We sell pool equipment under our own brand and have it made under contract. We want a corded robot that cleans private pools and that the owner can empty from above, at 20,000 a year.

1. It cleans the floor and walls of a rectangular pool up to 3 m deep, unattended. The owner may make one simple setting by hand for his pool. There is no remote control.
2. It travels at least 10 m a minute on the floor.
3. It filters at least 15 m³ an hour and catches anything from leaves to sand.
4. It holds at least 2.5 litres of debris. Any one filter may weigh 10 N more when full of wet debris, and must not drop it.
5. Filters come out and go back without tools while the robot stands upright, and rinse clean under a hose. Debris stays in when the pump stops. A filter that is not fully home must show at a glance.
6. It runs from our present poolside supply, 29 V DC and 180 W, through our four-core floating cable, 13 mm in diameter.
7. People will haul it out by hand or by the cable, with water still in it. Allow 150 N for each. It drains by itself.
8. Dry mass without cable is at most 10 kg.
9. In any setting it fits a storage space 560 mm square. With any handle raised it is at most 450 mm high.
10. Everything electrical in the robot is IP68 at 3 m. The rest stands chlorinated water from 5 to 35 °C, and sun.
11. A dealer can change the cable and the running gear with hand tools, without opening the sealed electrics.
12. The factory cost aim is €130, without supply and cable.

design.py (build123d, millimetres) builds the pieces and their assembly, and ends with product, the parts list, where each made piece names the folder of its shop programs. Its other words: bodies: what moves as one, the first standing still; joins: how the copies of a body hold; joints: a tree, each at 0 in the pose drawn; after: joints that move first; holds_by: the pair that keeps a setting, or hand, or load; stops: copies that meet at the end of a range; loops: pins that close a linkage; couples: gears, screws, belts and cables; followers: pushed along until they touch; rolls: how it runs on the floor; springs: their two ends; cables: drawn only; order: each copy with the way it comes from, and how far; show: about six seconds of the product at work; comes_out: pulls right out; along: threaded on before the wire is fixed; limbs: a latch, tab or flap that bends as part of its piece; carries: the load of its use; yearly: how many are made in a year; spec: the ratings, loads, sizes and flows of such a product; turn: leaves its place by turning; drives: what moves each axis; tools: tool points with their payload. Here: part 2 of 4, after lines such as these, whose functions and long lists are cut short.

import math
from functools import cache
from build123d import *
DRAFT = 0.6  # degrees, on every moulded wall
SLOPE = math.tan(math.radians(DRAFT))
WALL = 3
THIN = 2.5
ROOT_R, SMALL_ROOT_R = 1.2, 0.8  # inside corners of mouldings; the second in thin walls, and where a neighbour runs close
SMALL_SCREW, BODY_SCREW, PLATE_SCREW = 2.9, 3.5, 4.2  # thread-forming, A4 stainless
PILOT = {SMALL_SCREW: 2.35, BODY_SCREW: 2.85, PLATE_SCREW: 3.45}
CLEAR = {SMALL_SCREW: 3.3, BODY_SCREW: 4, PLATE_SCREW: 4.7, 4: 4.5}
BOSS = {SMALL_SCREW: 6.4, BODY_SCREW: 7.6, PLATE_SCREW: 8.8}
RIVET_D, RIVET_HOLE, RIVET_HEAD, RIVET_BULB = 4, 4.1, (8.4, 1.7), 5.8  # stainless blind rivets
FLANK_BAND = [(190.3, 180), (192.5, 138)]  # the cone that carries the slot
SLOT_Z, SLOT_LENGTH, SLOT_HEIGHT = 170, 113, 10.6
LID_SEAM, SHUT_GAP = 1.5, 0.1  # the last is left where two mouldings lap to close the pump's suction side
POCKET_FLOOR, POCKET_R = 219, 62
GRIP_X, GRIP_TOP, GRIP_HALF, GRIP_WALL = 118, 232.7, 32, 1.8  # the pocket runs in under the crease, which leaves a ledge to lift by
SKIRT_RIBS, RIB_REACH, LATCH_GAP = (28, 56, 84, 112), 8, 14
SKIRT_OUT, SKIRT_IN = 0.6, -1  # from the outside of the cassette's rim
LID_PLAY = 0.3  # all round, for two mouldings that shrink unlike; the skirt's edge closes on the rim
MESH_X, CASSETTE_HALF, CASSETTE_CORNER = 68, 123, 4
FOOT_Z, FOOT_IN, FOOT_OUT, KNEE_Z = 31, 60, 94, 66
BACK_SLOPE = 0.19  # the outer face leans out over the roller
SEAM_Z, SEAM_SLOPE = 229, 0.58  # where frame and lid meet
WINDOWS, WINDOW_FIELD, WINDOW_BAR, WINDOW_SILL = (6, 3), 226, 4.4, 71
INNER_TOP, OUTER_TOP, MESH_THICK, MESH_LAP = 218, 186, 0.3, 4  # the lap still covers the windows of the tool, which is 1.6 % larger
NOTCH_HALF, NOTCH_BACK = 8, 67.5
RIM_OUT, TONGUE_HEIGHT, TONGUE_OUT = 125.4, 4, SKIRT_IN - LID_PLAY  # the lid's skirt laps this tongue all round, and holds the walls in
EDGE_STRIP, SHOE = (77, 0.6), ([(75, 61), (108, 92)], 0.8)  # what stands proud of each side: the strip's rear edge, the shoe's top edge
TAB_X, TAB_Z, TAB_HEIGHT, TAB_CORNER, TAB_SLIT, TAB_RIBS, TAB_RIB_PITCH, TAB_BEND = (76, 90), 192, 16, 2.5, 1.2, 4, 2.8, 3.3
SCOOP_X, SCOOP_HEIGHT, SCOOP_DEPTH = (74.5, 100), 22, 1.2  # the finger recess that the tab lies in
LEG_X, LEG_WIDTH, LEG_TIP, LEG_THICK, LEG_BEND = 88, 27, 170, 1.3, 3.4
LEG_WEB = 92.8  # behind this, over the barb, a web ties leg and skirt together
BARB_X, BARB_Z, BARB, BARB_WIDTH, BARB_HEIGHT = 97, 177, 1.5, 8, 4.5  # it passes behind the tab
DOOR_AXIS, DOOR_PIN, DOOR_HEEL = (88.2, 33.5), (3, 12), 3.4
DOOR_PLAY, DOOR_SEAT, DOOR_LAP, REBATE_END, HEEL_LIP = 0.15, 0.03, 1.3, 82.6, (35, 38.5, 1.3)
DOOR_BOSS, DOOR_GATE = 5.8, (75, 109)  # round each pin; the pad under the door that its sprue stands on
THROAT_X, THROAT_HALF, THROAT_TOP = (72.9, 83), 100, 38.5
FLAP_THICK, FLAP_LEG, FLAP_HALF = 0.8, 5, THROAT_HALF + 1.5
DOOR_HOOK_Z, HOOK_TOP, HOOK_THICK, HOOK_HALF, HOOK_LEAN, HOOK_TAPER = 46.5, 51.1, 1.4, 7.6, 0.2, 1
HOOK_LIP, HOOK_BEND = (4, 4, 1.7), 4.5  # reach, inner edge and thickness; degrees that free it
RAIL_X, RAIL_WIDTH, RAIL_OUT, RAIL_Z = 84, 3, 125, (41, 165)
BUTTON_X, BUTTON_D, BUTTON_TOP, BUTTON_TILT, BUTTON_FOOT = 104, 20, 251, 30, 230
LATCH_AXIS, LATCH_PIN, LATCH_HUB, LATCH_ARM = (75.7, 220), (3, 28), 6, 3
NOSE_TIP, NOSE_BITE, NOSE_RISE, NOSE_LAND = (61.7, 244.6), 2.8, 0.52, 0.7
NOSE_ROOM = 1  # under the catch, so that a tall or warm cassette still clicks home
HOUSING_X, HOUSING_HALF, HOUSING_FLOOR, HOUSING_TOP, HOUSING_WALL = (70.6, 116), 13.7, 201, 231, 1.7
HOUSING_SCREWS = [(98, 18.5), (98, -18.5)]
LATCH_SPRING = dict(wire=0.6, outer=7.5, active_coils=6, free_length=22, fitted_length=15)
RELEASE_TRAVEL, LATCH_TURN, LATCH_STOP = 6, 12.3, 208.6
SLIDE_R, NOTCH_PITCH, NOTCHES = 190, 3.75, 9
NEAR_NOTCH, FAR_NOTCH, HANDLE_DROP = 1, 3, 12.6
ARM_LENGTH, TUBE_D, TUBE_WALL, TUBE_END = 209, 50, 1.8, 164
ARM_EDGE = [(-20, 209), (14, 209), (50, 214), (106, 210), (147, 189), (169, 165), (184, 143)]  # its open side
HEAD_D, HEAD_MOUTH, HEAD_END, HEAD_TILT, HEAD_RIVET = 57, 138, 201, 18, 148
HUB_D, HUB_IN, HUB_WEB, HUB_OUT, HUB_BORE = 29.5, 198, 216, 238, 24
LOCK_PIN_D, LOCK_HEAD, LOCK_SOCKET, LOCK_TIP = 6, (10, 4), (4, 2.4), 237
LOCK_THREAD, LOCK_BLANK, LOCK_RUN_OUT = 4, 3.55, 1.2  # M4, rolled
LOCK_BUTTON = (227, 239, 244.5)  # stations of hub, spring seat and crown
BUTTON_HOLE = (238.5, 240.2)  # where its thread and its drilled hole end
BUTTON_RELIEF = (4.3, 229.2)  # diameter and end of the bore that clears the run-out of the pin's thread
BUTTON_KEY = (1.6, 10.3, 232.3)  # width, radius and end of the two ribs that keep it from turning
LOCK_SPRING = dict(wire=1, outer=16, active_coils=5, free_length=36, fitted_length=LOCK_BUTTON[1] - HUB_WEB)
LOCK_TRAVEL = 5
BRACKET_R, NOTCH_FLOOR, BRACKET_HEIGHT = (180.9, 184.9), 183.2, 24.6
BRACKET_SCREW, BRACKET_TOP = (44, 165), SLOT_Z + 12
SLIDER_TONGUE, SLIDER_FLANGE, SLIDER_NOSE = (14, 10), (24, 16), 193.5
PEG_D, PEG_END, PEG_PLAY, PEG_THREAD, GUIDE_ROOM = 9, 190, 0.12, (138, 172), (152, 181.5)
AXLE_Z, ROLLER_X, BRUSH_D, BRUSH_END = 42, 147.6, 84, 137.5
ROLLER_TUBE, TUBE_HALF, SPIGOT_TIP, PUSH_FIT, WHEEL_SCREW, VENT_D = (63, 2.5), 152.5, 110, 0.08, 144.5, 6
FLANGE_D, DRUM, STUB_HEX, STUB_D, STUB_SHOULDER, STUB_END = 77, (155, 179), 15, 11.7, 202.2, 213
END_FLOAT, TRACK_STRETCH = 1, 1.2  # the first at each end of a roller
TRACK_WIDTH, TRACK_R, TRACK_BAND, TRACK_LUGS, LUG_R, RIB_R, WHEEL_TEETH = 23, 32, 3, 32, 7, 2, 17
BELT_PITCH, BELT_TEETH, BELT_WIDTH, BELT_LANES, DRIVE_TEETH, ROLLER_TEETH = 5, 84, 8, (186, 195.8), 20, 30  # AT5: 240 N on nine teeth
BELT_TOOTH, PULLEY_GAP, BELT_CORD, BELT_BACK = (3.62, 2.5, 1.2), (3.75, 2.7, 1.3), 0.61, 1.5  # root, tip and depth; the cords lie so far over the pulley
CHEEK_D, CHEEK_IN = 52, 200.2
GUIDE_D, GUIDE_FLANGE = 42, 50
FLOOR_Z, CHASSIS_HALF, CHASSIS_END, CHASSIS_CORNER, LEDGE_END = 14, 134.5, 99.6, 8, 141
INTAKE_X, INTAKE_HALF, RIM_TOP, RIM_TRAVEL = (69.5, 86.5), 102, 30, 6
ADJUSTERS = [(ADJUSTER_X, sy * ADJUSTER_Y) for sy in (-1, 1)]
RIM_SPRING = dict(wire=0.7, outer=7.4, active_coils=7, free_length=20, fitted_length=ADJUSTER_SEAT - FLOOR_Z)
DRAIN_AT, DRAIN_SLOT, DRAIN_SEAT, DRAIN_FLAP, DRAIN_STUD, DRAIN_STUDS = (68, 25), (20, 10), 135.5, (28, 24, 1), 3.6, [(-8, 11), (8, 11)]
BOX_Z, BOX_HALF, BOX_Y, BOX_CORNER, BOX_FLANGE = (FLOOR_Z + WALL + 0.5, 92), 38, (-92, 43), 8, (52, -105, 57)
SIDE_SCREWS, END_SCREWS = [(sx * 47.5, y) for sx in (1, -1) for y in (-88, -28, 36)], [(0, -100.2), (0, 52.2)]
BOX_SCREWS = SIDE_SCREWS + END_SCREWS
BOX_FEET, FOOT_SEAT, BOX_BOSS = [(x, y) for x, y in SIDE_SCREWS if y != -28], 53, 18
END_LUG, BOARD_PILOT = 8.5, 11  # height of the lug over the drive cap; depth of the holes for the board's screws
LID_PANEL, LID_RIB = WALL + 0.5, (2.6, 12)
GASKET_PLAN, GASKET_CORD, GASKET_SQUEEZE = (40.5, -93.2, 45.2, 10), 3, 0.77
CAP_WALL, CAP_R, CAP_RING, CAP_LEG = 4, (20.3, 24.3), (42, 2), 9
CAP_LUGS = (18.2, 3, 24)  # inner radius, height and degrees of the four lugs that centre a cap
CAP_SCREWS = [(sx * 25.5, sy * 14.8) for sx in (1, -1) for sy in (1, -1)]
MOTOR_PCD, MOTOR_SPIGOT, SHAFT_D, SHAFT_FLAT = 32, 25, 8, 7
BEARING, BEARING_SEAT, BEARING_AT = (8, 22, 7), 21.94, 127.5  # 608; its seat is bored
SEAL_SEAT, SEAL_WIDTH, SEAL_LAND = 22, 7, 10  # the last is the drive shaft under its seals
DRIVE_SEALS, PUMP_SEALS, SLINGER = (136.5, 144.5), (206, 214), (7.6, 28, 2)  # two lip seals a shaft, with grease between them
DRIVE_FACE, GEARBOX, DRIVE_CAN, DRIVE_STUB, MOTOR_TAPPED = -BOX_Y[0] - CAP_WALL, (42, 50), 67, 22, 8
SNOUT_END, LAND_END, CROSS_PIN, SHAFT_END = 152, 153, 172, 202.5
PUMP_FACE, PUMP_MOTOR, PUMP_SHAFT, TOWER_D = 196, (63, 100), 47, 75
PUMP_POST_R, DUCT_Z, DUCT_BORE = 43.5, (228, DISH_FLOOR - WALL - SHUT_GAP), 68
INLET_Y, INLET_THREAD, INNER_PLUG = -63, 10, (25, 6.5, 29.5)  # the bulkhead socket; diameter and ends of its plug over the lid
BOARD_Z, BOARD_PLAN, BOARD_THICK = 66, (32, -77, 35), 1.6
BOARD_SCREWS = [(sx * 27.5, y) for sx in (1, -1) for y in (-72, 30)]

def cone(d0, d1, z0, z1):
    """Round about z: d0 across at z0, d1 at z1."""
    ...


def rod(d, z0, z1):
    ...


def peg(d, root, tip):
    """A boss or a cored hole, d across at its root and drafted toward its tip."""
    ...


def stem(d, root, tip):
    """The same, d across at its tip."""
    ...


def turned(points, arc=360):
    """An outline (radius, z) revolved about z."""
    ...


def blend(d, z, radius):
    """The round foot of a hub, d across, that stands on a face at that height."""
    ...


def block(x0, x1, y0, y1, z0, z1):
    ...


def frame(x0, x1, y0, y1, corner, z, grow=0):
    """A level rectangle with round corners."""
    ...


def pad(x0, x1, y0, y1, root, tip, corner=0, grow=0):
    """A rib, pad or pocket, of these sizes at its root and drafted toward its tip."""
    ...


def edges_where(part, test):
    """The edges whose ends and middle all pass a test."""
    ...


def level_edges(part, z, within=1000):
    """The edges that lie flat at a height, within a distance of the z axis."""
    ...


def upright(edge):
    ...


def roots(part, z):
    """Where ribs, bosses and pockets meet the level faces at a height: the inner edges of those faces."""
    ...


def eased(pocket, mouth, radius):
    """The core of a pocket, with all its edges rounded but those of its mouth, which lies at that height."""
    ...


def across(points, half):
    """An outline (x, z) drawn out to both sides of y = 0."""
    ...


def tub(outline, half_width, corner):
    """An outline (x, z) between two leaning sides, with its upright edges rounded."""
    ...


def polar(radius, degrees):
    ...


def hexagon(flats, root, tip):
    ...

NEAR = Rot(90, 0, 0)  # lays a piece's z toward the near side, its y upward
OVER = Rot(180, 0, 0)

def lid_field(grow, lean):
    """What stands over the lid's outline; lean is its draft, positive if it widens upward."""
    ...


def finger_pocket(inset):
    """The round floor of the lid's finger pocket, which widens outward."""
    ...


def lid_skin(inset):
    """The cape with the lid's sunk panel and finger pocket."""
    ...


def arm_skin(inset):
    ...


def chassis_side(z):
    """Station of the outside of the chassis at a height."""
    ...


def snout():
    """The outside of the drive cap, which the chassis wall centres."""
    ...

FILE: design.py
@cache
def make_intake_rim():
    (x0, x1), low = INTAKE_X, FLOOR_Z - THIN
    with BuildPart() as rim:
        with BuildSketch(Plane.XY.offset(low)):
            with Locations(((x0 + x1) / 2, 0)):
                RectangleRounded(x1 - x0 + 12, 2 * INTAKE_HALF + 12, 8)
            with Locations(*[(x + 6, y) for x, y in ADJUSTERS]):
                SlotCenterToCenter(12, 14)
        extrude(amount=THIN)
        add(pad(x0, x1, -INTAKE_HALF, INTAKE_HALF, FLOOR_Z, RIM_TOP, 3, -0.3))
        fillet(roots(rim.part, FLOOR_Z), SMALL_ROOT_R)
        add(pad(x0, x1, -INTAKE_HALF, INTAKE_HALF, low - 1, RIM_TOP + 1, 3, -2), mode=Mode.SUBTRACT)
        with Locations(*ADJUSTERS):
            add(rod(CLEAR[4], low, FLOOR_Z), mode=Mode.SUBTRACT)
    return rim.part


@cache
def make_drain_flap():
    (w, h, thick), r = DRAIN_FLAP, DRAIN_STUD / 2
    through = chassis_side(DRAIN_AT[1] + DRAIN_STUDS[0][1]) - WALL - DRAIN_SEAT - 0.05
    with BuildPart() as flap:
        with BuildSketch():
            add(Face(frame(-w / 2, w / 2, -8, h - 8, 4, 0)))
        extrude(amount=thick)
        with Locations(*DRAIN_STUDS):  # barbed studs, pushed through the wall
            add(turned([(0, 0), (r, 0), (r, through), (r + 0.6, through), (r + 0.6, through - 0.5), (r - 0.6, through - 3), (0, through - 3)]))
    return flap.part


# Cassette and lid, as they stand in the front well

def mesh_face(z):
    return MESH_X + SLOPE * (SEAM_Z - z)


def back_face(z):
    return FOOT_OUT + BACK_SLOPE * (z - FOOT_Z)


def cassette_side(z):
    return CASSETTE_HALF - SLOPE * (SEAM_Z - z)


def seam(x):
    return SEAM_Z - SEAM_SLOPE * (x - MESH_X)


def under_seam(rise=0):
    return across([(40, seam(40) + rise), (160, seam(160) + rise), (160, 0), (40, 0)], 200)


def cassette_body(inset, wider=0):
    top = SEAM_Z + 10
    outline = [(FOOT_IN + inset, FOOT_Z), *[(back_face(z) - inset, z) for z in (FOOT_Z, top)], *[(mesh_face(z) + inset, z) for z in (top, KNEE_Z)]]
    return tub(outline, lambda z: cassette_side(z) - inset + wider, CASSETTE_CORNER - inset)


def rim_plan(grow, root, tip, out=RIM_OUT):
    """The plan of the cassette's rim, larger by grow at the top of the seam, and drafted from root to tip."""
    return pad(MESH_X, out, -CASSETTE_HALF, CASSETTE_HALF, root, tip, CASSETTE_CORNER, grow + SLOPE * abs(root - SEAM_Z))


def mesh_sheet(face, sign, top):
    """A sheet of mesh, flush with the inside of a wall: its place, width and height."""
    lean = face(1) - face(0)
    middle = (WINDOW_SILL + top) / 2
    place = Location(Plane((face(middle) + sign * THIN, 0, middle), x_dir=(0, 1, 0), z_dir=(-sign, 0, sign * lean)))
    return place, WINDOW_FIELD + 2 * MESH_LAP, (top - WINDOW_SILL + 2 * MESH_LAP) * math.hypot(1, lean)


INNER_MESH, OUTER_MESH = mesh_sheet(mesh_face, 1, INNER_TOP), mesh_sheet(back_face, -1, OUTER_TOP)


def sheet(width, height):
    with BuildPart() as mesh:
        with BuildSketch():
            Rectangle(width, height)
        extrude(amount=MESH_THICK)
    return mesh.part


def make_inner_mesh():
    return sheet(*INNER_MESH[1:])


def make_outer_mesh():
    return sheet(*OUTER_MESH[1:])


def windows(top, reach):
    """The six by three windows of a wall, cut from inside the cassette."""
    (columns, rows), low = WINDOWS, WINDOW_SILL
    step_y, step_z = (WINDOW_FIELD + WINDOW_BAR) / columns, (top - low + WINDOW_BAR) / rows
    with BuildPart() as cut:
        with BuildSketch(Plane.YZ.offset(LEG_X)):
            with Locations((0, (low + top) / 2)):
                with GridLocations(step_y, step_z, columns, rows):
                    RectangleRounded(step_y - WINDOW_BAR, step_z - WINDOW_BAR, 2)
        extrude(amount=reach)
    return cut.part


def thumb_shape(x0, x1, height, corner, low, top):
    """Square in front and rounded behind, about the tab's middle line; by station."""
    with BuildPart() as shape:
        with BuildSketch(Plane.XY.offset(low)) as outline:
            with Locations((x0, TAB_Z)):
                Rectangle(x1 - x0, height, align=(Align.MIN, Align.CENTER))
            fillet(outline.vertices().group_by(Axis.X)[-1], corner)
        extrude(amount=top - low)
    return shape.part


SCOOP_FLOOR = cassette_side(TAB_Z) - SCOOP_DEPTH


def cassette_ports():
    """Holes through the near side wall: round the tab, for the lid's barb, and for the door's pin."""
    (root, tip), low, top = TAB_X, cassette_side(FOOT_Z) - THIN - 1, CASSETTE_HALF + 3
    slit = thumb_shape(root, tip + TAB_SLIT, TAB_HEIGHT + 2 * TAB_SLIT, TAB_CORNER + TAB_SLIT, low + 1.2, top) - thumb_shape(root - 1, tip, TAB_HEIGHT, TAB_CORNER, low, top + 1)
    barb = block(BARB_X - BARB_WIDTH / 2 - 0.3, BARB_X + BARB_WIDTH / 2 + 0.3, BARB_Z - BARB_HEIGHT, BARB_Z, low + 1.2, top)
    return [NEAR * slit, NEAR * barb, NEAR * Pos(DOOR_AXIS) * stem(DOOR_PIN[0] + 0.2, top, low)]


def hook_port():
    """A blind pocket for the door's hook."""
    return block(NOTCH_BACK - 1, NOTCH_BACK + 1, -3, 3, DOOR_HOOK_Z, DOOR_HOOK_Z + 5)


def door_rebate():
    """Where the door's two ends lap under the side walls."""
    return cassette_body(THIN, DOOR_LAP) & block(0, REBATE_END, -200, 200, 0, DOOR_AXIS[1] + DOOR_SEAT)


@cache
def make_cassette():
    notch_top, sill, (strip_end, strip), ((shoe_front, shoe_back), shoe) = FOOT_Z + 21, DOOR_AXIS[1] + DOOR_SEAT, EDGE_STRIP, SHOE
    with BuildPart() as fittings:  # guide rail, and the door's hinge boss
        add(pad(RAIL_X - RAIL_WIDTH / 2, RAIL_X + RAIL_WIDTH / 2, *RAIL_Z, cassette_side(FOOT_Z) - 0.5, RAIL_OUT, 1))
        with Locations(DOOR_AXIS):
            add(rod(11, cassette_side(FOOT_Z) - THIN + 0.2, cassette_side(FOOT_Z) + 1.8))
    with BuildPart() as scoop:  # finger recess, less the ribs of the tab that presses the lid's leg in
        add(thumb_shape(*SCOOP_X, SCOOP_HEIGHT, SCOOP_HEIGHT / 2 - 1, SCOOP_FLOOR, CASSETTE_HALF + 3))
        with Locations(*[(TAB_X[0] + 2.5 + TAB_RIB_PITCH * k, TAB_Z) for k in range(TAB_RIBS)]):
            add(block(-0.6, 0.6, 0.5 - TAB_HEIGHT / 2, TAB_HEIGHT / 2 - 0.5, SCOOP_FLOOR, SCOOP_FLOOR + SCOOP_DEPTH + strip), mode=Mode.SUBTRACT)
    with BuildPart() as tongue:
        add(rim_plan(TONGUE_OUT, 190, 240) & under_seam(TONGUE_HEIGHT))
        add([rim_plan(0.05 - THIN, 241, 189, RIM_OUT + 0.6), under_seam(),
             *[block(LEG_WEB - 0.7, LEG_X + LEG_WIDTH / 2 + 0.8, sy * 100, sy * 200, 0, 300) for sy in (1, -1)]], mode=Mode.SUBTRACT)
    with BuildPart() as cassette:
        add(cassette_body(0))
        add(cassette_body(0, strip) & across([(40, shoe_front[1]), (strip_end, shoe_front[1]), (strip_end, 300), (40, 300)], 200))
        add(cassette_body(0, shoe) & across([(40, 0), (shoe_back[0], 0), shoe_back, shoe_front, (40, shoe_front[1])], 200))
        add(cassette_body(THIN) - block(50, NOTCH_BACK + 2, -NOTCH_HALF - 2, NOTCH_HALF + 2, sill, notch_top + 6), mode=Mode.SUBTRACT)
        add(under_seam(), mode=Mode.INTERSECT)
        add([tongue.part, NEAR * fittings.part, mirror(NEAR * fittings.part, Plane.XZ, mode=Mode.PRIVATE)])
        add([block(50, NOTCH_BACK, -NOTCH_HALF, NOTCH_HALF, 0, notch_top), hook_port(), door_rebate()], mode=Mode.SUBTRACT)  # the notch passes the shell's catch
        for cut in (NEAR * scoop.part, *cassette_ports()):
            add([cut, cut.mirror(Plane.XZ)], mode=Mode.SUBTRACT)
        add([INNER_MESH[0] * make_inner_mesh(), OUTER_MESH[0] * make_outer_mesh()], mode=Mode.SUBTRACT)
        add([windows(INNER_TOP, -20), windows(OUTER_TOP, 50)], mode=Mode.SUBTRACT)
    return cassette.part


DOOR_HALF = cassette_side(FOOT_Z) - THIN - DOOR_PLAY
FLAP_SLOT = (THROAT_X[1] + 1.5, THROAT_X[1] + 2.6)


def door_bore():
    return NEAR * Pos(DOOR_AXIS) * rod(DOOR_PIN[0] - 0.05, DOOR_HALF - 8.5, DOOR_HALF + 1)


def hook_half(z):
    """Half the width of the door's hook at a height: its edges lean as the steel beside them shuts."""
    return HOOK_HALF - HOOK_TAPER * (z - DOOR_AXIS[1]) / (HOOK_TOP - DOOR_AXIS[1])


def barb_window():
    """Passes the tapered pin of the mould that forms the underside of the barb."""
    return Solid.make_loft([frame(NOTCH_BACK - 0.3, NOTCH_BACK + 0.8 + lean, -2.5 - lean, 2.5 + lean, 0, z) for z, lean in ((FOOT_Z - 1, 0.9), (DOOR_HOOK_Z + 0.1, 0))], True)


@cache
def make_door():
    (x, top), (x0, x1), hook = DOOR_AXIS, THROAT_X, NOTCH_BACK - 0.3
    (low, high, thick), wall = HEEL_LIP, lambda z: back_face(z) - THIN
    with BuildPart() as door:  # its front edge seats on the flared wall, its ends in rebates, and a lip on the back wall
        add([block(FOOT_IN, x + DOOR_HEEL + 0.5, -DOOR_HALF, DOOR_HALF, FOOT_Z, top), block(FOOT_IN, REBATE_END - 0.9, -200, 200, FOOT_Z, top)])
        add(block(FOOT_IN, hook - HOOK_THICK, -NOTCH_HALF, NOTCH_HALF, FOOT_Z, top), mode=Mode.SUBTRACT)
        heel = NEAR * Pos(DOOR_AXIS) * rod(2 * DOOR_HEEL, -CASSETTE_HALF, CASSETTE_HALF)  # round about the hinge, so that no sand passes it
        add(block(x, x + 9, -CASSETTE_HALF, CASSETTE_HALF, FOOT_Z, top) - heel, mode=Mode.SUBTRACT)
        add(cassette_body(THIN + DOOR_SEAT, DOOR_LAP - DOOR_PLAY), mode=Mode.INTERSECT)
        lip = [(x + DOOR_HEEL - 1.6, top), (x + DOOR_HEEL, top), (wall(low), low), (wall(high), high), (wall(high) - thick, high)]
        add(across(lip, DOOR_HALF) & cassette_body(THIN + DOOR_SEAT, DOOR_SEAT - DOOR_PLAY + 0.05))
        add(pad(x0 - 1.7, FLAP_SLOT[1] + 1.6, -FLAP_HALF - 2, FLAP_HALF + 2, top, THROAT_TOP, 1))
        with Locations(NEAR * Pos(DOOR_AXIS), OVER * NEAR * Pos(x, -top)):
            add(rod(DOOR_BOSS, DOOR_HALF - 11, DOOR_HALF))
        with Locations(DOOR_GATE):
            add(cone(5, 4, FOOT_Z, top - DOOR_BOSS / 2))
        sections = [frame(hook - HOOK_THICK - lean, hook - lean, -hook_half(z), hook_half(z), 0, z) for z, lean in ((top, 0), (HOOK_TOP, HOOK_LEAN))]
        add([Solid.make_loft(sections, True), block(hook - 1, hook, -2.4, 2.4, top, DOOR_HOOK_Z + 0.1)])  # the hook that keeps it shut; it leans for draft
        add(across([(hook - 1, DOOR_HOOK_Z + 0.1), (hook + 1, DOOR_HOOK_Z + 0.1), (hook + 1, DOOR_HOOK_Z + 0.7), (hook - 1, HOOK_TOP)], 2.4))
        reach, inner, thick = HOOK_LIP  # a thumb presses these down to free it; the shell's catch passes between them
        add([block(hook - HOOK_THICK - reach, hook - 0.5, sy * inner, sy * (hook_half(HOOK_TOP) - 0.1), HOOK_TOP - thick, HOOK_TOP) for sy in (1, -1)])
        add([pad(x0, x1, -THROAT_HALF, THROAT_HALF, FOOT_Z - 1, THROAT_TOP + 1, 1), barb_window(), door_bore(), door_bore().mirror(Plane.XZ),
             pad(*FLAP_SLOT, -FLAP_HALF, FLAP_HALF, THROAT_TOP + 0.1, THROAT_TOP - FLAP_LEG)], mode=Mode.SUBTRACT)
    return door.part


FLAP_SECTION = [(THROAT_X[0] - 1.5, 0), (FLAP_SLOT[0] - 0.15, 0), (FLAP_SLOT[0] - 0.15, 0.5 - FLAP_LEG), (FLAP_SLOT[1] + 0.15, 0.5 - FLAP_LEG),
                (FLAP_SLOT[1] + 0.15, FLAP_THICK), (THROAT_X[0] - 1.5, FLAP_THICK)]


@cache
def make_intake_flap():
    with BuildPart() as flap:
        with BuildSketch():
            Polygon(*FLAP_SECTION, align=None)
        extrude(amount=FLAP_HALF, both=True)
    return flap.part


def button_bore():
    return Pos(BUTTON_X, 0) * stem(BUTTON_D + 0.2, BUTTON_FOOT, BUTTON_TOP + 10)


def leg_face(z):
    """The outside of a leg of the lid, which lies along the cassette's wall and covers its slits."""
    return cassette_side(z) - THIN - LID_PLAY


def grip_hollow():
    return finger_pocket(0) & Rot(0, 90, 0) * pad(-GRIP_TOP, 10 - POCKET_FLOOR, -GRIP_HALF, GRIP_HALF, 200, GRIP_X, 2, (200 - GRIP_X) * SLOPE)


@cache
def make_lid():
    top, low, rear = 270, 190, HOUSING_X[1]
    lean = lambda z: (top - z) * SLOPE
    with BuildPart() as under:
        add(rim_plan(SKIRT_OUT, top, low))
        add(rim_plan(SKIRT_IN, low - 1, top + 1), mode=Mode.SUBTRACT)
        with Locations(*[(0, sy * y) for y in SKIRT_RIBS for sy in (1, -1)]):
            add(pad(MESH_X - RIB_REACH, MESH_X, -1.1, 1.1, top, SEAM_Z))
        add(under_seam(), mode=Mode.SUBTRACT)
        for sy in (1, -1):  # legs that snap into the cassette
            span, out = (LEG_X - LEG_WIDTH / 2, LEG_X + LEG_WIDTH / 2), leg_face(LEG_TIP)
            add(pad(*span, *sorted((sy * out, sy * (out - LEG_THICK))), top, LEG_TIP, grow=lean(LEG_TIP)))
            add(pad(*span, *sorted((sy * out, sy * (out + 2.4))), top, low, grow=lean(LEG_TIP)) - under_seam() - pad(0, LEG_WEB, -200, 200, low, top))
            face, ramp = leg_face(BARB_Z), BARB_Z - BARB_HEIGHT + 0.2
            barb = [(face - 1, BARB_Z - 0.1), (face + BARB, BARB_Z - 0.1), (face + BARB, BARB_Z - 0.8), (face - 0.1, ramp), (face - 1, ramp)]
            add(Pos(BARB_X, 0) * Rot(0, 0, sy * 90) * across(barb, BARB_WIDTH / 2))
        # with the latch housing, these walls shut the latch off from the debris
        tongue = rim_plan(SKIRT_IN, low - 1, top + 1) & block(0, MESH_X + THIN + 0.1, -20, 20, low, SEAM_Z + TONGUE_HEIGHT - 0.7)
        add(pad(MESH_X + 0.5, rear + 1, -HOUSING_HALF, HOUSING_HALF, top, HOUSING_TOP, grow=lean(HOUSING_TOP)) - tongue)
        add(pad(MESH_X - SKIRT_IN + 0.6, rear + 0.8, 2 - HOUSING_HALF, HOUSING_HALF - 2, HOUSING_TOP - 1, top), mode=Mode.SUBTRACT)
        add(pad(50, MESH_X + 5, -LATCH_GAP / 2, LATCH_GAP / 2, low, NOSE_TIP[1] + NOSE_ROOM + 6.9, grow=0.4), mode=Mode.SUBTRACT)
        add(Pos(BUTTON_X, 0) * stem(BUTTON_D + 4.4, top, BUTTON_FOOT + 2))
        add(pad(GRIP_X - GRIP_WALL, GRIP_X + 8, -GRIP_HALF - 2, GRIP_HALF + 2, top, POCKET_FLOOR - 4, 3, lean(POCKET_FLOOR)) & finger_pocket(THIN))
        with Locations(*HOUSING_SCREWS):
            add(stem(BOSS[SMALL_SCREW], top, HOUSING_TOP))
            add(peg(PILOT[SMALL_SCREW], HOUSING_TOP - 1, HOUSING_TOP + 19), mode=Mode.SUBTRACT)
        add(lid_skin(THIN / 2), mode=Mode.INTERSECT)
    with BuildPart() as lid:
        add(lid_skin(0))
        add(lid_field(-LID_SEAM, -SLOPE), mode=Mode.INTERSECT)
        add(lid_skin(THIN), mode=Mode.SUBTRACT)
        add(under.part)
        add([button_bore(), grip_hollow()], mode=Mode.SUBTRACT)
    return lid.part


@cache
def make_release_button():
    high, foot = BUTTON_TOP - BUTTON_FOOT, LATCH_AXIS[1] + LATCH_ARM - BUTTON_FOOT
    slant = lambda z: Plane((0, 0, z), z_dir=(math.sin(math.radians(BUTTON_TILT)), 0, math.cos(math.radians(BUTTON_TILT))))
    with BuildPart() as hollow:
        add(peg(BUTTON_D - 4, -1, high + 8))
        split(bisect_by=slant(high - THIN), keep=Keep.BOTTOM)
        add(pad(-1, 1, -BUTTON_D, BUTTON_D, high - 1.2, -1), mode=Mode.SUBTRACT)  # a web carries the blade
    with BuildPart() as button:
        add(peg(BUTTON_D, 0, high + 8))
        split(bisect_by=slant(high), keep=Keep.BOTTOM)
        fillet(button.faces().sort_by(Axis.Z)[-1].edges(), 1.5)
        add(block(-8, 8, 2.4 - HOUSING_HALF, HOUSING_HALF - 2.4, 0, 2))  # wings keep it in and square
        add([eased(half, -1, SMALL_ROOT_R) for half in hollow.solids()], mode=Mode.SUBTRACT)
        add(pad(-1, 1, -5, 5, 0, foot, grow=-0.22))  # the blade that presses the latch
    return button.part


@cache
def make_latch():
    x, y = NOSE_TIP[0] - LATCH_AXIS[0], NOSE_TIP[1] - LATCH_AXIS[1]
    reach, crest, chin = BUTTON_X - LATCH_AXIS[0], y + 6 * NOSE_RISE, y - NOSE_LAND - 4.3
    with BuildPart() as latch:
        with BuildSketch():
            Polygon((-2, 0), (0, -2), (reach - 2, -2), (reach - 2, -5), (reach + 2, -5), (reach + 2, -2), (reach + 5, -2), (reach + 5, LATCH_ARM),
                    (8, LATCH_ARM), (2.5, 9), (2, y), (0, crest), (x + 6, crest), (x + 6, chin), (-2, chin), align=None)
        extrude(amount=2, both=True)
        with BuildSketch():
            Polygon((x, y), (x, y - NOSE_LAND), (x + 4.3, chin), (x + 7.5, chin), (x + 7.5, crest), (x + 6, crest), align=None)
        extrude(amount=5, both=True, taper=DRAFT)
        for end in (HOUSING_HALF - 2.5, 2.5 - HOUSING_HALF):
            add(peg(LATCH_HUB, 0, end))
            add([stem(LATCH_PIN[0] + 0.15, 1.1 * end, 0), Pos(x + 4.7, y - 1) * stem(2.2, end, 0)], mode=Mode.SUBTRACT)
    return latch.part


def housing_bore():
    return NEAR * Pos(LATCH_AXIS) * rod(LATCH_PIN[0] - 0.05, 5, HOUSING_HALF + 1)


@cache
def make_latch_housing():
    front, rear = HOUSING_X
    with BuildPart() as housing:  # a closed cup
        add(pad(front, rear, -HOUSING_HALF, HOUSING_HALF, HOUSING_TOP, HOUSING_FLOOR, 1))
        with BuildSketch(Plane.XY.offset(HOUSING_TOP)):
            with Locations((HOUSING_SCREWS[0][0], 0)):
                SlotCenterToCenter(2 * HOUSING_SCREWS[0][1], 12, rotation=90)
            with Locations(*HOUSING_SCREWS):
                Circle(CLEAR[SMALL_SCREW] / 2, mode=Mode.SUBTRACT)
        extrude(amount=-2.3)
        pocket = pad(front + HOUSING_WALL, rear - HOUSING_WALL, 2 - HOUSING_HALF, HOUSING_HALF - 2, HOUSING_TOP, HOUSING_FLOOR + 2)
        add(eased(pocket, HOUSING_TOP, SMALL_ROOT_R), mode=Mode.SUBTRACT)
        with Locations((BUTTON_X, 0)):
            add(peg(5.6, HOUSING_FLOOR + 2, LATCH_STOP))  # seats the spring, and stops the latch
            add(peg(2.6, HOUSING_FLOOR, LATCH_STOP - 1.5), mode=Mode.SUBTRACT)
        add([housing_bore(), housing_bore().mirror(Plane.XZ)], mode=Mode.SUBTRACT)
    return housing.part

# Handle

def head_rivet_hole():
    return Pos(ARM_LENGTH, 0, HEAD_RIVET) * Rot(0, -90, 0) * rod(RIVET_HOLE + 0.1, TUBE_D / 2 - 2, HEAD_D / 2 + 1)


@cache
def make_handle_arm():
    lock_stop = LOCK_BUTTON[0] - LOCK_TRAVEL
    socket = stem(HEAD_D - 0.2, 230, HEAD_MOUTH - 5) - peg(TUBE_D + 1.1, HEAD_MOUTH - 6, 231)
    with BuildPart() as ribs:
        add(Pos(ARM_LENGTH, 0) * socket)
        add(stem(HUB_D + 0.1, 250, HUB_IN))
        with Locations((ARM_LENGTH, TUBE_D / 2 - 0.5), (ARM_LENGTH, 0.5 - TUBE_D / 2)):
            add(pad(-1.2, 1.2, -3, 3, 230, TUBE_END))  # the tube butts on these
        for x, deep in ((50, 224), (95, 222), (140, 212)):
            add(pad(x - 1, x + 1, -30, 30, 250, deep))
    with BuildPart() as arm:
        add(arm_skin(0))
        add(arm_skin(THIN) - ribs.part, mode=Mode.SUBTRACT)
        add([cone(HUB_D - 4, HUB_D, HUB_IN, ARM_EDGE[0][1]), peg(HUB_D, ARM_EDGE[0][1], HUB_OUT)])
        add(peg(HUB_D - 8, HUB_IN - 1, HUB_WEB - WALL) - stem(11.5, HUB_WEB, HUB_IN - 2), mode=Mode.SUBTRACT)
        add(stem(HUB_BORE, HUB_OUT + 5, HUB_WEB) - peg(10.5, HUB_WEB, lock_stop), mode=Mode.SUBTRACT)  # the boss centres the spring and stops the button
        width, radius, end = BUTTON_KEY
        with PolarLocations(0, 2, 90):
            add(pad(radius, HUB_BORE / 2 + 1, -width / 2, width / 2, HUB_WEB, end))
        add([stem(LOCK_PIN_D + 0.2, HUB_IN - 1, lock_stop), head_rivet_hole()], mode=Mode.SUBTRACT)
    return arm.part


@cache
def make_float_tube():
    with BuildPart() as tube:
        with BuildSketch():
            Circle(TUBE_D / 2)
            Circle(TUBE_D / 2 - TUBE_WALL, mode=Mode.SUBTRACT)
        extrude(amount=TUBE_END, both=True)
        with Locations(*[Pos(0, 0, z) * Rot(0, -90, 0) for z in (HEAD_RIVET, -HEAD_RIVET)]):
            add(rod(RIVET_HOLE, 10, TUBE_D), mode=Mode.SUBTRACT)
    return tube.part


FLOAT_CORE = (TUBE_D - 2 * TUBE_WALL + 1, HEAD_RIVET - 4)  # diameter, half length


def make_float_core():
    with BuildPart() as core:  # closed-cell foam
        Cylinder(FLOAT_CORE[0] / 2, 2 * FLOAT_CORE[1])
    return core.part


def round_the_pump(points):
    """An outline (radius, height) revolved about the upright axis, for a piece that is built by station."""
    return Rot(-90, 0, 0) * turned(points)


@cache
def make_slider():
    (w, h), (flange_w, flange_h), back = SLIDER_TONGUE, SLIDER_FLANGE, BRACKET_R[1] + 0.2
    (r1, z1), (r0, z0) = FLANK_BAND
    wall = lambda y: r0 + (r1 - r0) * (SLOT_Z + y - z0) / (z1 - z0) - WALL - 0.2
    bore = lambda z: frame(-1, 1, -1, 1, 0.95, z, LOCK_PIN_D / 2 - 0.85)
    mouth = lambda z: frame(-1 - 0.18 * abs(z - SLIDE_R), 1 + 0.18 * abs(z - SLIDE_R), -1, 1, 0.95, z, LOCK_PIN_D / 2 - 0.78)
    with BuildPart() as slider:
        add(round_the_pump([(back, -10), (wall(-10), -10), (wall(10), 10), (back, 10)]))
        add(pad(-flange_w / 2, flange_w / 2, -flange_h / 2, flange_h / 2, 182, 190, 3), mode=Mode.INTERSECT)
        add(pad(-w / 2, w / 2, -h / 2, h / 2, back + 1, SLIDER_NOSE, h / 2 - 0.5))
        add(Solid.make_loft([mouth(back - 1), bore(SLIDE_R), mouth(SLIDER_NOSE + 1)], True), mode=Mode.SUBTRACT)  # flared, so that the pin can stand askew
    return slider.part


NOTCH_END = NOTCH_PITCH * (NOTCHES - 1) / 2
HEAD_R = NOTCH_FLOOR - 1  # where the pin's head meets the notches' sides


def bracket_holes():
    return [Pos(sx * BRACKET_SCREW[0], 0, BRACKET_SCREW[1]) * Rot(-90, 0, 0) * rod(CLEAR[BODY_SCREW], 5, BRACKET_HEIGHT / 2 + 1) for sx in (1, -1)]


@cache
def make_lock_bracket():
    (r0, r1), half, end = BRACKET_R, BRACKET_HEIGHT / 2, HEAD_R * math.sin(math.radians(NOTCH_END))
    lane = SLIDER_FLANGE[1] / 2 + 0.1
    with BuildPart() as notches:
        with Locations(*[(HEAD_R * math.sin(math.radians(NOTCH_PITCH * k - NOTCH_END)), 0) for k in range(NOTCHES)]):
            add(peg(LOCK_HEAD[0] + 1, 165, r1))
        add(round_the_pump([(100, -10), (NOTCH_FLOOR, -10), (NOTCH_FLOOR, 10), (100, 10)]), mode=Mode.INTERSECT)
    with BuildPart() as bracket:
        rails = [(r1 + 1.7, -half - 1), (r1 + 1.7, -lane), (r1, -lane), (r1, lane), (r1 + 1.7, lane), (r1 + 1.7, half + 1)]  # they keep the slider level
        add(round_the_pump([(r0, -half - 1), *rails, (r0, half + 1)]))
        add(pad(-end - 16, end + 16, -half, half, r1 + 2, 160, 3), mode=Mode.INTERSECT)
        with Locations(*[(sx * BRACKET_SCREW[0], BRACKET_TOP - SLOT_Z) for sx in (1, -1)]):
            root = math.sqrt(r0 ** 2 - BRACKET_SCREW[0] ** 2) + 1.7
            add(pad(-6, 6, -WALL, 0, root, BRACKET_SCREW[1] - 5, grow=SLOPE * (root - BRACKET_SCREW[1])))
        add([notches.part, pad(-end - 4.6, end + 4.6, -3.5, 3.5, 165, r1 + 1, 3.2), *bracket_holes()], mode=Mode.SUBTRACT)
    return bracket.part


# The handle's own frame: its axis is a chord of the two slots
HANDLE_SKEW = NOTCH_PITCH * (FAR_NOTCH - NEAR_NOTCH) / 2
HANDLE_LEAD = NOTCH_PITCH * (FAR_NOTCH + NEAR_NOTCH) / 2
HANDLE_AHEAD = HEAD_R * math.sin(math.radians(HANDLE_LEAD))
LOCK_SEAT = math.sqrt(NOTCH_FLOOR ** 2 - (HANDLE_AHEAD + 3.8) ** 2)  # station of the underside of the pin's head


def lock_pin_outline(thread_d=LOCK_THREAD):
    """The button is screwed tight on the shoulder."""
    r, head, thread, blank = LOCK_PIN_D / 2, LOCK_HEAD[0] / 2, thread_d / 2, LOCK_BLANK / 2
    back, shoulder = LOCK_SEAT - LOCK_HEAD[1], LOCK_BUTTON[0]
    waist = [(thread, shoulder + LOCK_RUN_OUT), (blank, shoulder + LOCK_RUN_OUT - 0.25), (blank, shoulder), (r, shoulder)]
    return [(0, LOCK_TIP), (blank - 0.3, LOCK_TIP), (thread, LOCK_TIP - 0.5), *waist, (r, LOCK_SEAT), (head, LOCK_SEAT), (head, back + 1), (head - 1, back), (0, back)]


@cache
def make_lock_pin():
    back, (flats, depth) = LOCK_SEAT - LOCK_HEAD[1], LOCK_SOCKET
    with BuildPart() as pin:
        with BuildSketch(Plane.XZ):
            Polygon(*lock_pin_outline(), align=None)
        revolve(axis=Axis.Z)
        add(spanner_flats(flats, back, back + depth), mode=Mode.SUBTRACT)
    return pin.part


@cache
def make_lock_button():
    (hub, seat, crown), r = LOCK_BUTTON, HUB_BORE / 2 - 0.2
    (width, _, key_end), (relief, relief_end), thread, core = BUTTON_KEY, BUTTON_RELIEF, LOCK_THREAD / 2, 1.65
    with BuildPart() as button:
        with BuildSketch(Plane.XZ):
            with BuildLine():
                Polyline((r - 0.12, seat), (r, hub), (r - 1.8, hub), (r - 1.92, seat), (4.7, seat), (4.55, hub), (relief / 2, hub), (relief / 2, relief_end), (thread, relief_end),
                         (thread, BUTTON_HOLE[0]), (core, BUTTON_HOLE[0]), (core, BUTTON_HOLE[1]), (0, BUTTON_HOLE[1] + 1), (0, crown))
                Bezier((0, crown), (0.85 * r, crown), (r - 0.12, seat))
            make_face()
        revolve(axis=Axis.Z)
        with PolarLocations(0, 2, 90):  # slots for the arm's keys
            add(pad(r - 3, r + 1, -width / 2 - 0.2, width / 2 + 0.2, hub - 1, key_end + LOCK_TRAVEL + 0.2), mode=Mode.SUBTRACT)
    return button.part


def coil(spring):
    with BuildPart() as tube:
        with BuildSketch():
            Circle(spring["outer"] / 2)
            Circle(spring["outer"] / 2 - spring["wire"], mode=Mode.SUBTRACT)
        extrude(amount=spring["fitted_length"])
    return tube.part


def make_lock_spring():
    return coil(LOCK_SPRING)


def make_latch_spring():
    return coil(LATCH_SPRING)


def make_rim_spring():
    return coil(RIM_SPRING)


# Rollers, tracks and belts

def roller_holes(screw_d):
    """Cross holes at one end of a roller: two for screws, and two by which it floods and drains."""
    middle, r = Pos(0, 0, WHEEL_SCREW), ROLLER_TUBE[0] / 2
    return [middle * Rot(0, 0, 90 * k) * Rot(0, 90, 0) * stem(VENT_D if k % 2 else screw_d, r + 1, r - 10) for k in range(4)]


@cache
def make_roller_tube():
    d, wall = ROLLER_TUBE
    with BuildPart() as tube:
        with BuildSketch():
            Circle(d / 2)
            Circle(d / 2 - wall, mode=Mode.SUBTRACT)
        extrude(amount=TUBE_HALF, both=True)
        with Locations((0, 0, WHEEL_SCREW), (0, 0, -WHEEL_SCREW)):
            add([Rot(0, 90, 0) * rod(CLEAR[BODY_SCREW], -d, d), Rot(90, 0, 0) * rod(VENT_D, -d, d)], mode=Mode.SUBTRACT)
    return tube.part


BRUSH_BORE = ROLLER_TUBE[0] - 2  # stretched on


def make_brush():
    with BuildPart() as brush:  # open-cell PVA foam, which soaks full
        with BuildSketch():
            Circle(BRUSH_D / 2)
            Circle(BRUSH_BORE / 2, mode=Mode.SUBTRACT)
        extrude(amount=BRUSH_END, both=True)
    return brush.part


SPIGOT_D = ROLLER_TUBE[0] - 2 * ROLLER_TUBE[1] + PUSH_FIT


@cache
def make_track_wheel():
    (inner, outer), r = DRUM, SPIGOT_D / 2
    stub = hexagon(STUB_HEX + 2 * SLOPE * (outer - inner), inner, STUB_SHOULDER)
    with BuildPart() as pockets:  # between six spokes
        add(Rot(0, 0, 30) * stem(2 * TRACK_R - 8.6, outer, inner))
        with PolarLocations(0, 6, 30):
            add(pad(6, TRACK_R - 3.2, -1.1, 1.1, inner, outer), mode=Mode.SUBTRACT)
        add(stub, mode=Mode.SUBTRACT)
    with BuildPart() as wheel:  # its spigot is a tight push in the tube, and two screws carry the torque
        add([cone(SPIGOT_D - 1.6, SPIGOT_D, SPIGOT_TIP, SPIGOT_TIP + 3), rod(SPIGOT_D, SPIGOT_TIP + 3, TUBE_HALF), rod(FLANGE_D, TUBE_HALF, inner), peg(2 * TRACK_R + 0.2, inner, outer)])
        fillet(level_edges(wheel.part, inner, within=TRACK_R + 1), SMALL_ROOT_R)
        with PolarLocations(TRACK_R + 0.1, WHEEL_TEETH):
            add(eased(stem(2 * RIB_R + 0.6, outer, inner), outer, SMALL_ROOT_R), mode=Mode.SUBTRACT)
        add([*[eased(pocket, outer, ROOT_R) for pocket in pockets.solids()], eased(stem(SPIGOT_D - 5.6, SPIGOT_TIP, TUBE_HALF), SPIGOT_TIP, ROOT_R)], mode=Mode.SUBTRACT)
        with PolarLocations(0, 2):
            add(pad(r - 6, r - 1.5, -3.3, 3.3, TUBE_HALF, WHEEL_SCREW - 3.3, 1))
        add([stub, stem(STUB_D, STUB_SHOULDER, STUB_END - 1), cone(STUB_D, STUB_D - 2, STUB_END - 1, STUB_END)])
        add([peg(9.4, TUBE_HALF, STUB_SHOULDER - 2.5), peg(5.6, STUB_SHOULDER - 3, STUB_END - 2.5), *roller_holes(PILOT[BODY_SCREW] - 0.05)], mode=Mode.SUBTRACT)
    return wheel.part


def pitch_radius(teeth):
    return teeth * BELT_PITCH / (2 * math.pi)


def toothed(teeth, root, tip):
    """A ring of AT5 teeth with a gap on the x axis, true to size halfway along."""
    r, (wide, narrow, depth) = pitch_radius(teeth) - BELT_CORD, PULLEY_GAP
    gap = ((-wide / 2, 0), (-narrow / 2, depth), (narrow / 2, depth), (wide / 2, 0))

    def outline(z):
        less = SLOPE * (abs(z - root) - abs(tip - root) / 2)
        return Wire.make_polygon([(*polar(r - deep - less, 360 * k / teeth + math.degrees((along + less * math.copysign(1, along)) / r)), z) for k in range(teeth) for along, deep in gap])

    return Solid.make_loft([outline(root), outline(tip)], True)


def hex_bore(root, tip, play):
    """Fits the hexagon of a wheel's stub."""
    return hexagon(STUB_HEX + play - 2 * SLOPE * (root - DRUM[1]), root, tip)


@cache
def make_roller_pulley():
    web, r, lane = DRUM[1] + THIN, pitch_radius(ROLLER_TEETH), BELT_LANES[0] - BELT_WIDTH / 2
    with BuildPart() as pockets:  # between six spokes
        add(cone(2 * r - 10, 2 * r - 9.2, web, CHEEK_IN))
        add(cone(STUB_HEX + 7.4, STUB_HEX + 6.6, web, CHEEK_IN), mode=Mode.SUBTRACT)
        with PolarLocations(0, 6):
            add(pad(10, r - 3.5, -1, 1, web, CHEEK_IN), mode=Mode.SUBTRACT)
    with BuildPart() as pulley:
        add(rod(FLANGE_D, DRUM[1], web))
        add(blend(2 * r - 1, web, lane - web - 0.05))  # in the room beside the belt
        add(toothed(ROLLER_TEETH, web, CHEEK_IN))
        add([eased(pocket, CHEEK_IN, ROOT_R) for pocket in pockets.solids()], mode=Mode.SUBTRACT)
        add(hex_bore(DRUM[1], CHEEK_IN, 0.15), mode=Mode.SUBTRACT)
    return pulley.part


@cache
def make_pulley_cheek():
    with BuildPart() as cheek:
        add(rod(CHEEK_D, CHEEK_IN, STUB_SHOULDER))
        add(hex_bore(CHEEK_IN, STUB_SHOULDER, -PUSH_FIT), mode=Mode.SUBTRACT)
    return cheek.part


@cache
def make_wheel_flange():
    with BuildPart() as flange:
        add([rod(FLANGE_D, DRUM[1], DRUM[1] + THIN), peg(STUB_HEX + 6.5, DRUM[1], STUB_SHOULDER)])
        fillet(roots(flange.part, DRUM[1] + THIN), ROOT_R)
        add(hex_bore(DRUM[1], STUB_SHOULDER, -PUSH_FIT), mode=Mode.SUBTRACT)
    return flange.part


PULLEY_WEB = (BELT_LANES[0] + BELT_WIDTH / 2 + 0.3, BELT_LANES[1] - BELT_WIDTH / 2 - 0.3)


@cache
def make_drive_pulley():
    (w0, w1), r, hub_end = PULLEY_WEB, pitch_radius(DRIVE_TEETH), CROSS_PIN - 4
    with BuildPart() as pulley:  # two lanes of teeth either side of one flange
        add([rod(2 * r + 6, w0, w1), toothed(DRIVE_TEETH, w0, w0 - BELT_WIDTH - 1), toothed(DRIVE_TEETH, w1, w1 + BELT_WIDTH + 1)])
        add([stem(2 * r - 9, w0 - BELT_WIDTH - 1, w0 - 1), stem(2 * r - 9, w1 + BELT_WIDTH + 1, w1 + 1)], mode=Mode.SUBTRACT)
        add(peg(16.2, w0, hub_end))
        add([stem(SHAFT_D + 0.15, hub_end, w0), rod(SHAFT_D + 0.15, w0, w1 + 1), pad(-9, 9, -1.6, 1.6, hub_end, CROSS_PIN + 1.55)], mode=Mode.SUBTRACT)
    return pulley.part


GUIDE_SPAN = (GUIDE_ROOM[0] + 0.3, GUIDE_ROOM[1] - 0.3)


@cache
def make_guide_roller():
    (z0, z1), r, flange, hub = GUIDE_SPAN, GUIDE_D / 2, GUIDE_FLANGE / 2, PEG_D / 2 + THIN
    middle = (z0 + z1) / 2
    with BuildPart() as roller:
        with BuildSketch(Plane.XZ) as section:
            Polygon((0, z0), (flange, z0), (flange, z0 + 1.6), (r, z0 + 2.2), (r, z1 - 2.2), (flange, z1 - 1.6), (flange, z1), (0, z1), align=None)
            fillet(section.vertices().group_by(Axis.X)[1], SMALL_ROOT_R)
        revolve(axis=Axis.Z)
        for end, web in ((z0, middle - 1.2), (z1, middle + 1.2)):
            add([eased(peg(2 * (r - 2.2), end, web) - stem(2 * hub, web, end), end, ROOT_R), stem(PEG_D + 0.1, end, middle)], mode=Mode.SUBTRACT)
    return roller.part


TRACK_LINE = TRACK_R + 1.8  # radius of the line that keeps its length
TRACK_X = ROLLER_X - TRACK_STRETCH  # as moulded: the wheels stretch it
TRACK_LOOP = 4 * TRACK_X + 2 * math.pi * TRACK_LINE


def on_track(s, radius):
    """The point s along the track from the front of the front wheel, at a radius from the wheels' axes."""
    half, bend = TRACK_LOOP / 2, math.pi * TRACK_LINE / 2
    sign, s = (1, s) if s < half else (-1, s - half)
    if bend <= s <= half - bend:
        return sign * (TRACK_X - s + bend), sign * radius
    x, y = polar(radius, math.degrees((s if s < bend else s - 2 * TRACK_X) / TRACK_LINE))
    return sign * (x + math.copysign(TRACK_X, x)), sign * y


@cache
def make_track():
    with BuildPart() as track:
        with BuildSketch():
            SlotCenterToCenter(2 * TRACK_X, 2 * (TRACK_R + TRACK_BAND))
            with Locations(*[on_track(TRACK_LOOP * k / TRACK_LUGS, BRUSH_D / 2 - LUG_R) for k in range(TRACK_LUGS)]):
                Circle(LUG_R)
            SlotCenterToCenter(2 * TRACK_X, 2 * TRACK_R, mode=Mode.SUBTRACT)
            with Locations(*[on_track(TRACK_LOOP * k / (2 * TRACK_LUGS), TRACK_R) for k in range(2 * TRACK_LUGS)]):
                Circle(RIB_R)  # ribs that the wheels drive
        extrude(amount=TRACK_WIDTH / 2, both=True)
    return track.part


@cache
def make_belt():
    r1, r2 = pitch_radius(DRIVE_TEETH), pitch_radius(ROLLER_TEETH)
    lean = math.asin((r2 - r1) / ROLLER_X)
    wrap, run = r1 * (math.pi / 2 - lean), ROLLER_X * math.cos(lean)
    half = wrap + run + r2 * (math.pi / 2 + lean)

    def point(s, out):  # s from the back of the drive pulley, over the top
        if s > half:
            x, y = point(2 * half - s, out)
            return x, -y
        if s < wrap + run:
            turn, straight = math.pi - min(s, wrap) / r1, max(s - wrap, 0)
            return (r1 + out) * math.cos(turn) + straight * math.cos(lean), (r1 + out) * math.sin(turn) + straight * math.sin(lean)
        return ROLLER_X + (r2 + out) * math.cos((half - s) / r2), (r2 + out) * math.sin((half - s) / r2)

    (root, tip, depth), back = BELT_TOOTH, BELT_BACK - BELT_CORD
    tooth = [(-root / 2, -BELT_CORD), (-tip / 2, -BELT_CORD - depth), (tip / 2, -BELT_CORD - depth), (root / 2, -BELT_CORD)]
    a, b, c, d = [point(s, back) for s in (wrap, wrap + run, 2 * half - wrap - run, 2 * half - wrap)]
    with BuildPart() as belt:
        with BuildSketch():
            with BuildLine():
                Line(a, b)
                ThreePointArc(b, point(half, back), c)
                Line(c, d)
                ThreePointArc(d, point(0, back), a)
            make_face()
            Polygon(*[point((2 * half * k / BELT_TEETH + along) % (2 * half), out) for k in range(BELT_TEETH) for along, out in tooth][::-1], align=None, mode=Mode.SUBTRACT)
        extrude(amount=BELT_WIDTH / 2, both=True)
    return belt.part


# The sealed motor unit

def ring_groove(face):
    """Seat of a cap's O-ring, sunk in a face."""
    r, cord = CAP_RING[0] / 2, CAP_RING[1]
    return turned([(r - 0.1, face - GASKET_SQUEEZE * cord), (r + 1.25 * cord, face - GASKET_SQUEEZE * cord), (r + 1.25 * cord, face), (r - 0.1, face)])


MOTOR_SCREWS = [polar(MOTOR_PCD / 2, 45 + 90 * k) for k in range(4)]


def motor_holes(face):
    return [rod(MOTOR_SPIGOT + 0.1, face - 1, face + CAP_WALL + 1), *[Pos(at) * rod(CLEAR[4], face - 1, face + CAP_WALL + 1) for at in MOTOR_SCREWS]]


def cap_bosses(face):
    return [Pos(at) * peg(BOSS[BODY_SCREW], face, face + CAP_LEG) for at in CAP_SCREWS]


def cap_lugs(face):
    """They enter the cap's skirt, so that its seals are centred on the motor's spigot."""
    (inner, high, arc), r = CAP_LUGS, CAP_R[0] - 0.03
    lug = turned([(inner, face - 1), (r, face - 1), (r, face), (r - 0.03, face + high - 0.6), (r - 0.6, face + high), (inner + 0.1, face + high)], arc)
    return [Rot(0, 0, 90 * k - arc / 2) * lug for k in range(4)]


def cap_pilots(face):
    return [Pos(at) * peg(PILOT[BODY_SCREW], face + CAP_LEG, face - 1.8) for at in CAP_SCREWS]


DRIVE_AXIS = NEAR * Pos(0, AXLE_Z)
FOOT_WAIST = (FOOT_SEAT + BOX_Z[1]) / 2  # where the two holes of a long boss meet


def box_tub(inset):
    low, top = BOX_Z
    rise = lambda z: SLOPE * (z - low)
    end = lambda z: BOX_Y[0] + (CAP_WALL - WALL - 0.92 * (rise(z) - rise(AXLE_Z - 16))) * inset / WALL  # the drive end stands upright outside
    return Solid.make_loft([frame(-BOX_HALF - rise(z), BOX_HALF + rise(z), end(z), BOX_Y[1] + rise(z), BOX_CORNER, z, -inset) for z in (low + inset, top)], True)


def gasket_line(grow, z):
    half, y0, y1, corner = GASKET_PLAN
    return frame(-half, half, y0, y1, corner, z, grow)


def flange_outline():
    half, y0, y1 = BOX_FLANGE
    return Face(frame(-half, half, y0, y1, 9, BOX_Z[1]))


@cache
def make_motor_box():
    (low, top), face = BOX_Z, DRIVE_FACE + CAP_WALL
    with BuildPart() as box:
        add(box_tub(0))
        extrude(flange_outline(), amount=-4.4, taper=DRAFT)
        fillet(roots(box.part, top - 4.4), ROOT_R)
        for x, y in SIDE_SCREWS:
            foot = FOOT_SEAT if (x, y) in BOX_FEET else top - BOX_BOSS
            add(Pos(x, y) * stem(BOSS[BODY_SCREW] - 0.4, top - 1, foot))
            inward = 20 if y == SIDE_SCREWS[0][1] else 0
            add(Pos(x, y) * Rot(0, 0, inward if x < 0 else 180 - inward) * pad(2, 12.5, -1.6, 1.6, top - 1, foot))
        near, far = END_SCREWS
        add(DRIVE_AXIS * Pos(0, top - AXLE_Z) * pad(-3.6, 3.6, -END_LUG, -1, face - 1, 3.6 - near[1], 1))
        add([Pos(far) * stem(BOSS[BODY_SCREW] - 0.4, top - 1, top - BOX_BOSS), Pos(far) * pad(-1.6, 1.6, -11, -2, top - 1, top - BOX_BOSS)])
        add(box_tub(WALL), mode=Mode.SUBTRACT)
        fillet(level_edges(box.part, low + WALL), SMALL_ROOT_R)
        for x, y in BOARD_SCREWS:
            add([Pos(x, y) * stem(BOSS[SMALL_SCREW], low + WALL, BOARD_Z), Pos(x, y) * Rot(0, 0, 0 if x > 0 else 180) * pad(2, 9, -1.3, 1.3, low + WALL, BOARD_Z - 3)])
            add([Pos(x, y) * peg(PILOT[SMALL_SCREW] + 0.1, BOARD_Z, BOARD_Z - BOARD_PILOT), Pos(x, y) * peg(3.4, low, BOARD_Z - BOARD_PILOT - 2 * WALL)], mode=Mode.SUBTRACT)
        for half in (BOX_HALF, BOX_HALF - WALL):  # where the bosses' ribs meet the two long walls
            on_wall = lambda p: abs(abs(p.X) - half - SLOPE * (p.Z - low)) < 0.02
            fillet(edges_where(box.part, on_wall).filter_by(lambda edge: upright(edge) and 10 < edge.length < BOARD_Z - low), SMALL_ROOT_R)
        with Locations(DRIVE_AXIS):
            add([Pos(x, y) * rod(6.4, DRIVE_FACE, face - 1) for x, y in MOTOR_SCREWS if y > 0])  # pads that set the gearmotor square on the drafted wall
            add(cap_bosses(face) + cap_lugs(face))
            add([*motor_holes(DRIVE_FACE), *cap_pilots(face), ring_groove(face)], mode=Mode.SUBTRACT)
        extrude(Face(gasket_line(0.65 * GASKET_CORD, top), [gasket_line(-0.65 * GASKET_CORD, top)]), amount=GASKET_SQUEEZE * GASKET_CORD, dir=(0, 0, -1), mode=Mode.SUBTRACT)
        for at in BOX_SCREWS:
            add(Pos(at) * peg(PILOT[BODY_SCREW] + 0.2, top, FOOT_WAIST if at in BOX_FEET else top - 16), mode=Mode.SUBTRACT)
        with Locations(*BOX_FEET):
            add(peg(PILOT[BODY_SCREW] + 0.2, FOOT_SEAT, FOOT_WAIST), mode=Mode.SUBTRACT)
    return box.part


@cache
def make_box_lid():
    low, face = BOX_Z[1], PUMP_FACE + CAP_WALL
    mouth = (-BOX_HALF, BOX_HALF, BOX_Y[0] + 1.1, BOX_Y[1])
    with BuildPart() as lid:
        extrude(flange_outline(), amount=LID_PANEL, taper=DRAFT)
        add(pad(*mouth, low, low - 2.5, BOX_CORNER, -WALL + 0.5) - eased(pad(*mouth, low - 3, low, BOX_CORNER, -WALL - 1), low - 3, SMALL_ROOT_R))  # lip that centres it
        (half, y0, y1, corner), (thick, high) = GASKET_PLAN, LID_RIB  # a rib over the gasket keeps it squeezed between the screws
        crest = low + WALL + high
        add(pad(-half, half, y0, y1, low + WALL, crest, corner, thick - 0.2))
        add(eased(pad(-half, half, y0, y1, crest, low + LID_PANEL, corner, high * SLOPE - 0.2), crest, ROOT_R), mode=Mode.SUBTRACT)
        add(peg(TOWER_D, low, face))
        fillet(lid.edges().group_by(Axis.Z)[-1], 2)
        fillet(roots(lid.part, low + LID_PANEL), ROOT_R)
        add(cap_bosses(face) + cap_lugs(face))
        add([eased(peg(TOWER_D - 2 * WALL, low - 2.5, PUMP_FACE), low - 2.5, WALL / 2), *motor_holes(PUMP_FACE), *cap_pilots(face), ring_groove(face)], mode=Mode.SUBTRACT)
        with Locations((0, INLET_Y)):
            add(rod(20.2, low, low + 5), mode=Mode.SUBTRACT)  # for the M20 bulkhead socket
        with Locations(*BOX_SCREWS):
            add(rod(CLEAR[BODY_SCREW], low, low + 5), mode=Mode.SUBTRACT)
    return lid.part


def cap_skirt(face):
    return peg(2 * CAP_R[1], face + CAP_LEG, face) - peg(2 * CAP_R[0], face, face + CAP_LEG)


@cache
def make_drive_cap():
    face, seat = DRIVE_FACE + CAP_WALL, SEAL_SEAT
    plate, shoulder = face + CAP_LEG, BEARING_AT + BEARING[2]
    with BuildPart() as cap:
        with BuildSketch(Plane.XY.offset(plate)):
            Circle(CAP_R[1])
            with Locations(*[(0, y) for x, y in CAP_SCREWS if x > 0]):
                SlotCenterToCenter(2 * CAP_SCREWS[0][0], 9)
            with Locations(*CAP_SCREWS):
                Circle(CLEAR[BODY_SCREW] / 2, mode=Mode.SUBTRACT)
        extrude(amount=WALL)
        add([cap_skirt(face), snout()])
        add([cone(seat + 1.2, seat + 0.6, plate, BEARING_AT - 0.8), cone(seat + 0.6, BEARING_SEAT, BEARING_AT - 0.8, BEARING_AT), rod(BEARING_SEAT, BEARING_AT, shoulder),
             rod(18, shoulder, DRIVE_SEALS[0]), rod(seat, DRIVE_SEALS[0], SNOUT_END), cone(seat, seat + 0.6, SNOUT_END - 0.5, SNOUT_END)], mode=Mode.SUBTRACT)  # 608 bearing, two lip seals
    return cap.part


PUMP_POSTS = [polar(PUMP_POST_R, 45 + 90 * k) for k in range(4)]
PUMP_PLATE = PUMP_FACE + CAP_WALL + CAP_LEG + WALL
PUMP_BOSS = (PUMP_SEALS[0] - 1.5, PUMP_SEALS[1] + SEAL_WIDTH + 0.5)


@cache
def make_pump_cap():
    face, seat, (low, top) = PUMP_FACE + CAP_WALL, SEAL_SEAT, PUMP_BOSS
    with BuildPart() as cap:
        with BuildSketch(Plane.XY.offset(face + CAP_LEG)):
            Circle(TOWER_D / 2 - 2)
            for turn in (45, -45):
                SlotCenterToCenter(2 * PUMP_POST_R, 12, rotation=turn)
        extrude(amount=WALL)
        add([cap_skirt(face), stem(seat + 2 * THIN, PUMP_PLATE, top), stem(seat + 2 * THIN, face + CAP_LEG, low)])
        with Locations(*PUMP_POSTS):
            add(stem(BOSS[BODY_SCREW], PUMP_PLATE, DUCT_Z[0]))
        fillet(roots(cap.part, PUMP_PLATE) + level_edges(cap.part, face + CAP_LEG, within=CAP_R[1] + 0.1), ROOT_R)
        with Locations(*PUMP_POSTS):
            add(peg(PILOT[BODY_SCREW], DUCT_Z[0], PUMP_PLATE), mode=Mode.SUBTRACT)
        with Locations(*CAP_SCREWS):
            add(rod(CLEAR[BODY_SCREW], face + CAP_LEG, PUMP_PLATE), mode=Mode.SUBTRACT)
        add([rod(12, low, top), rod(seat, PUMP_SEALS[0], top), cone(seat, seat + 0.6, top - 0.5, top)], mode=Mode.SUBTRACT)  # two lip seals
    return cap.part


@cache
def make_duct():
    (low, top), r = DUCT_Z, DUCT_BORE / 2
    with BuildPart() as duct:
        with BuildSketch(Plane.XY.offset(low)):
            Circle(r + 5.5)
            for turn in (45, -45):
                SlotCenterToCenter(2 * PUMP_POST_R, 10, rotation=turn)
            with Locations(*PUMP_POSTS):
                Circle(CLEAR[BODY_SCREW] / 2, mode=Mode.SUBTRACT)
        extrude(amount=THIN)
        add([stem(DUCT_BORE + 2 * THIN, low, top), cone(DUCT_BORE + 10, DUCT_BORE + 2 * THIN, low + THIN, low + 7)])
        add([stem(DUCT_BORE, low, top), cone(DUCT_BORE + 7, DUCT_BORE, low, low + 6)], mode=Mode.SUBTRACT)  # bell mouth
    return duct.part


BLADE = [(6, 9, 3), (14, 19, 2.6), (24, 30, 2.2), (34, 29, 1.8)]  # radius, chord, thickness
BLADE_Z = DUCT_Z[0] + 11
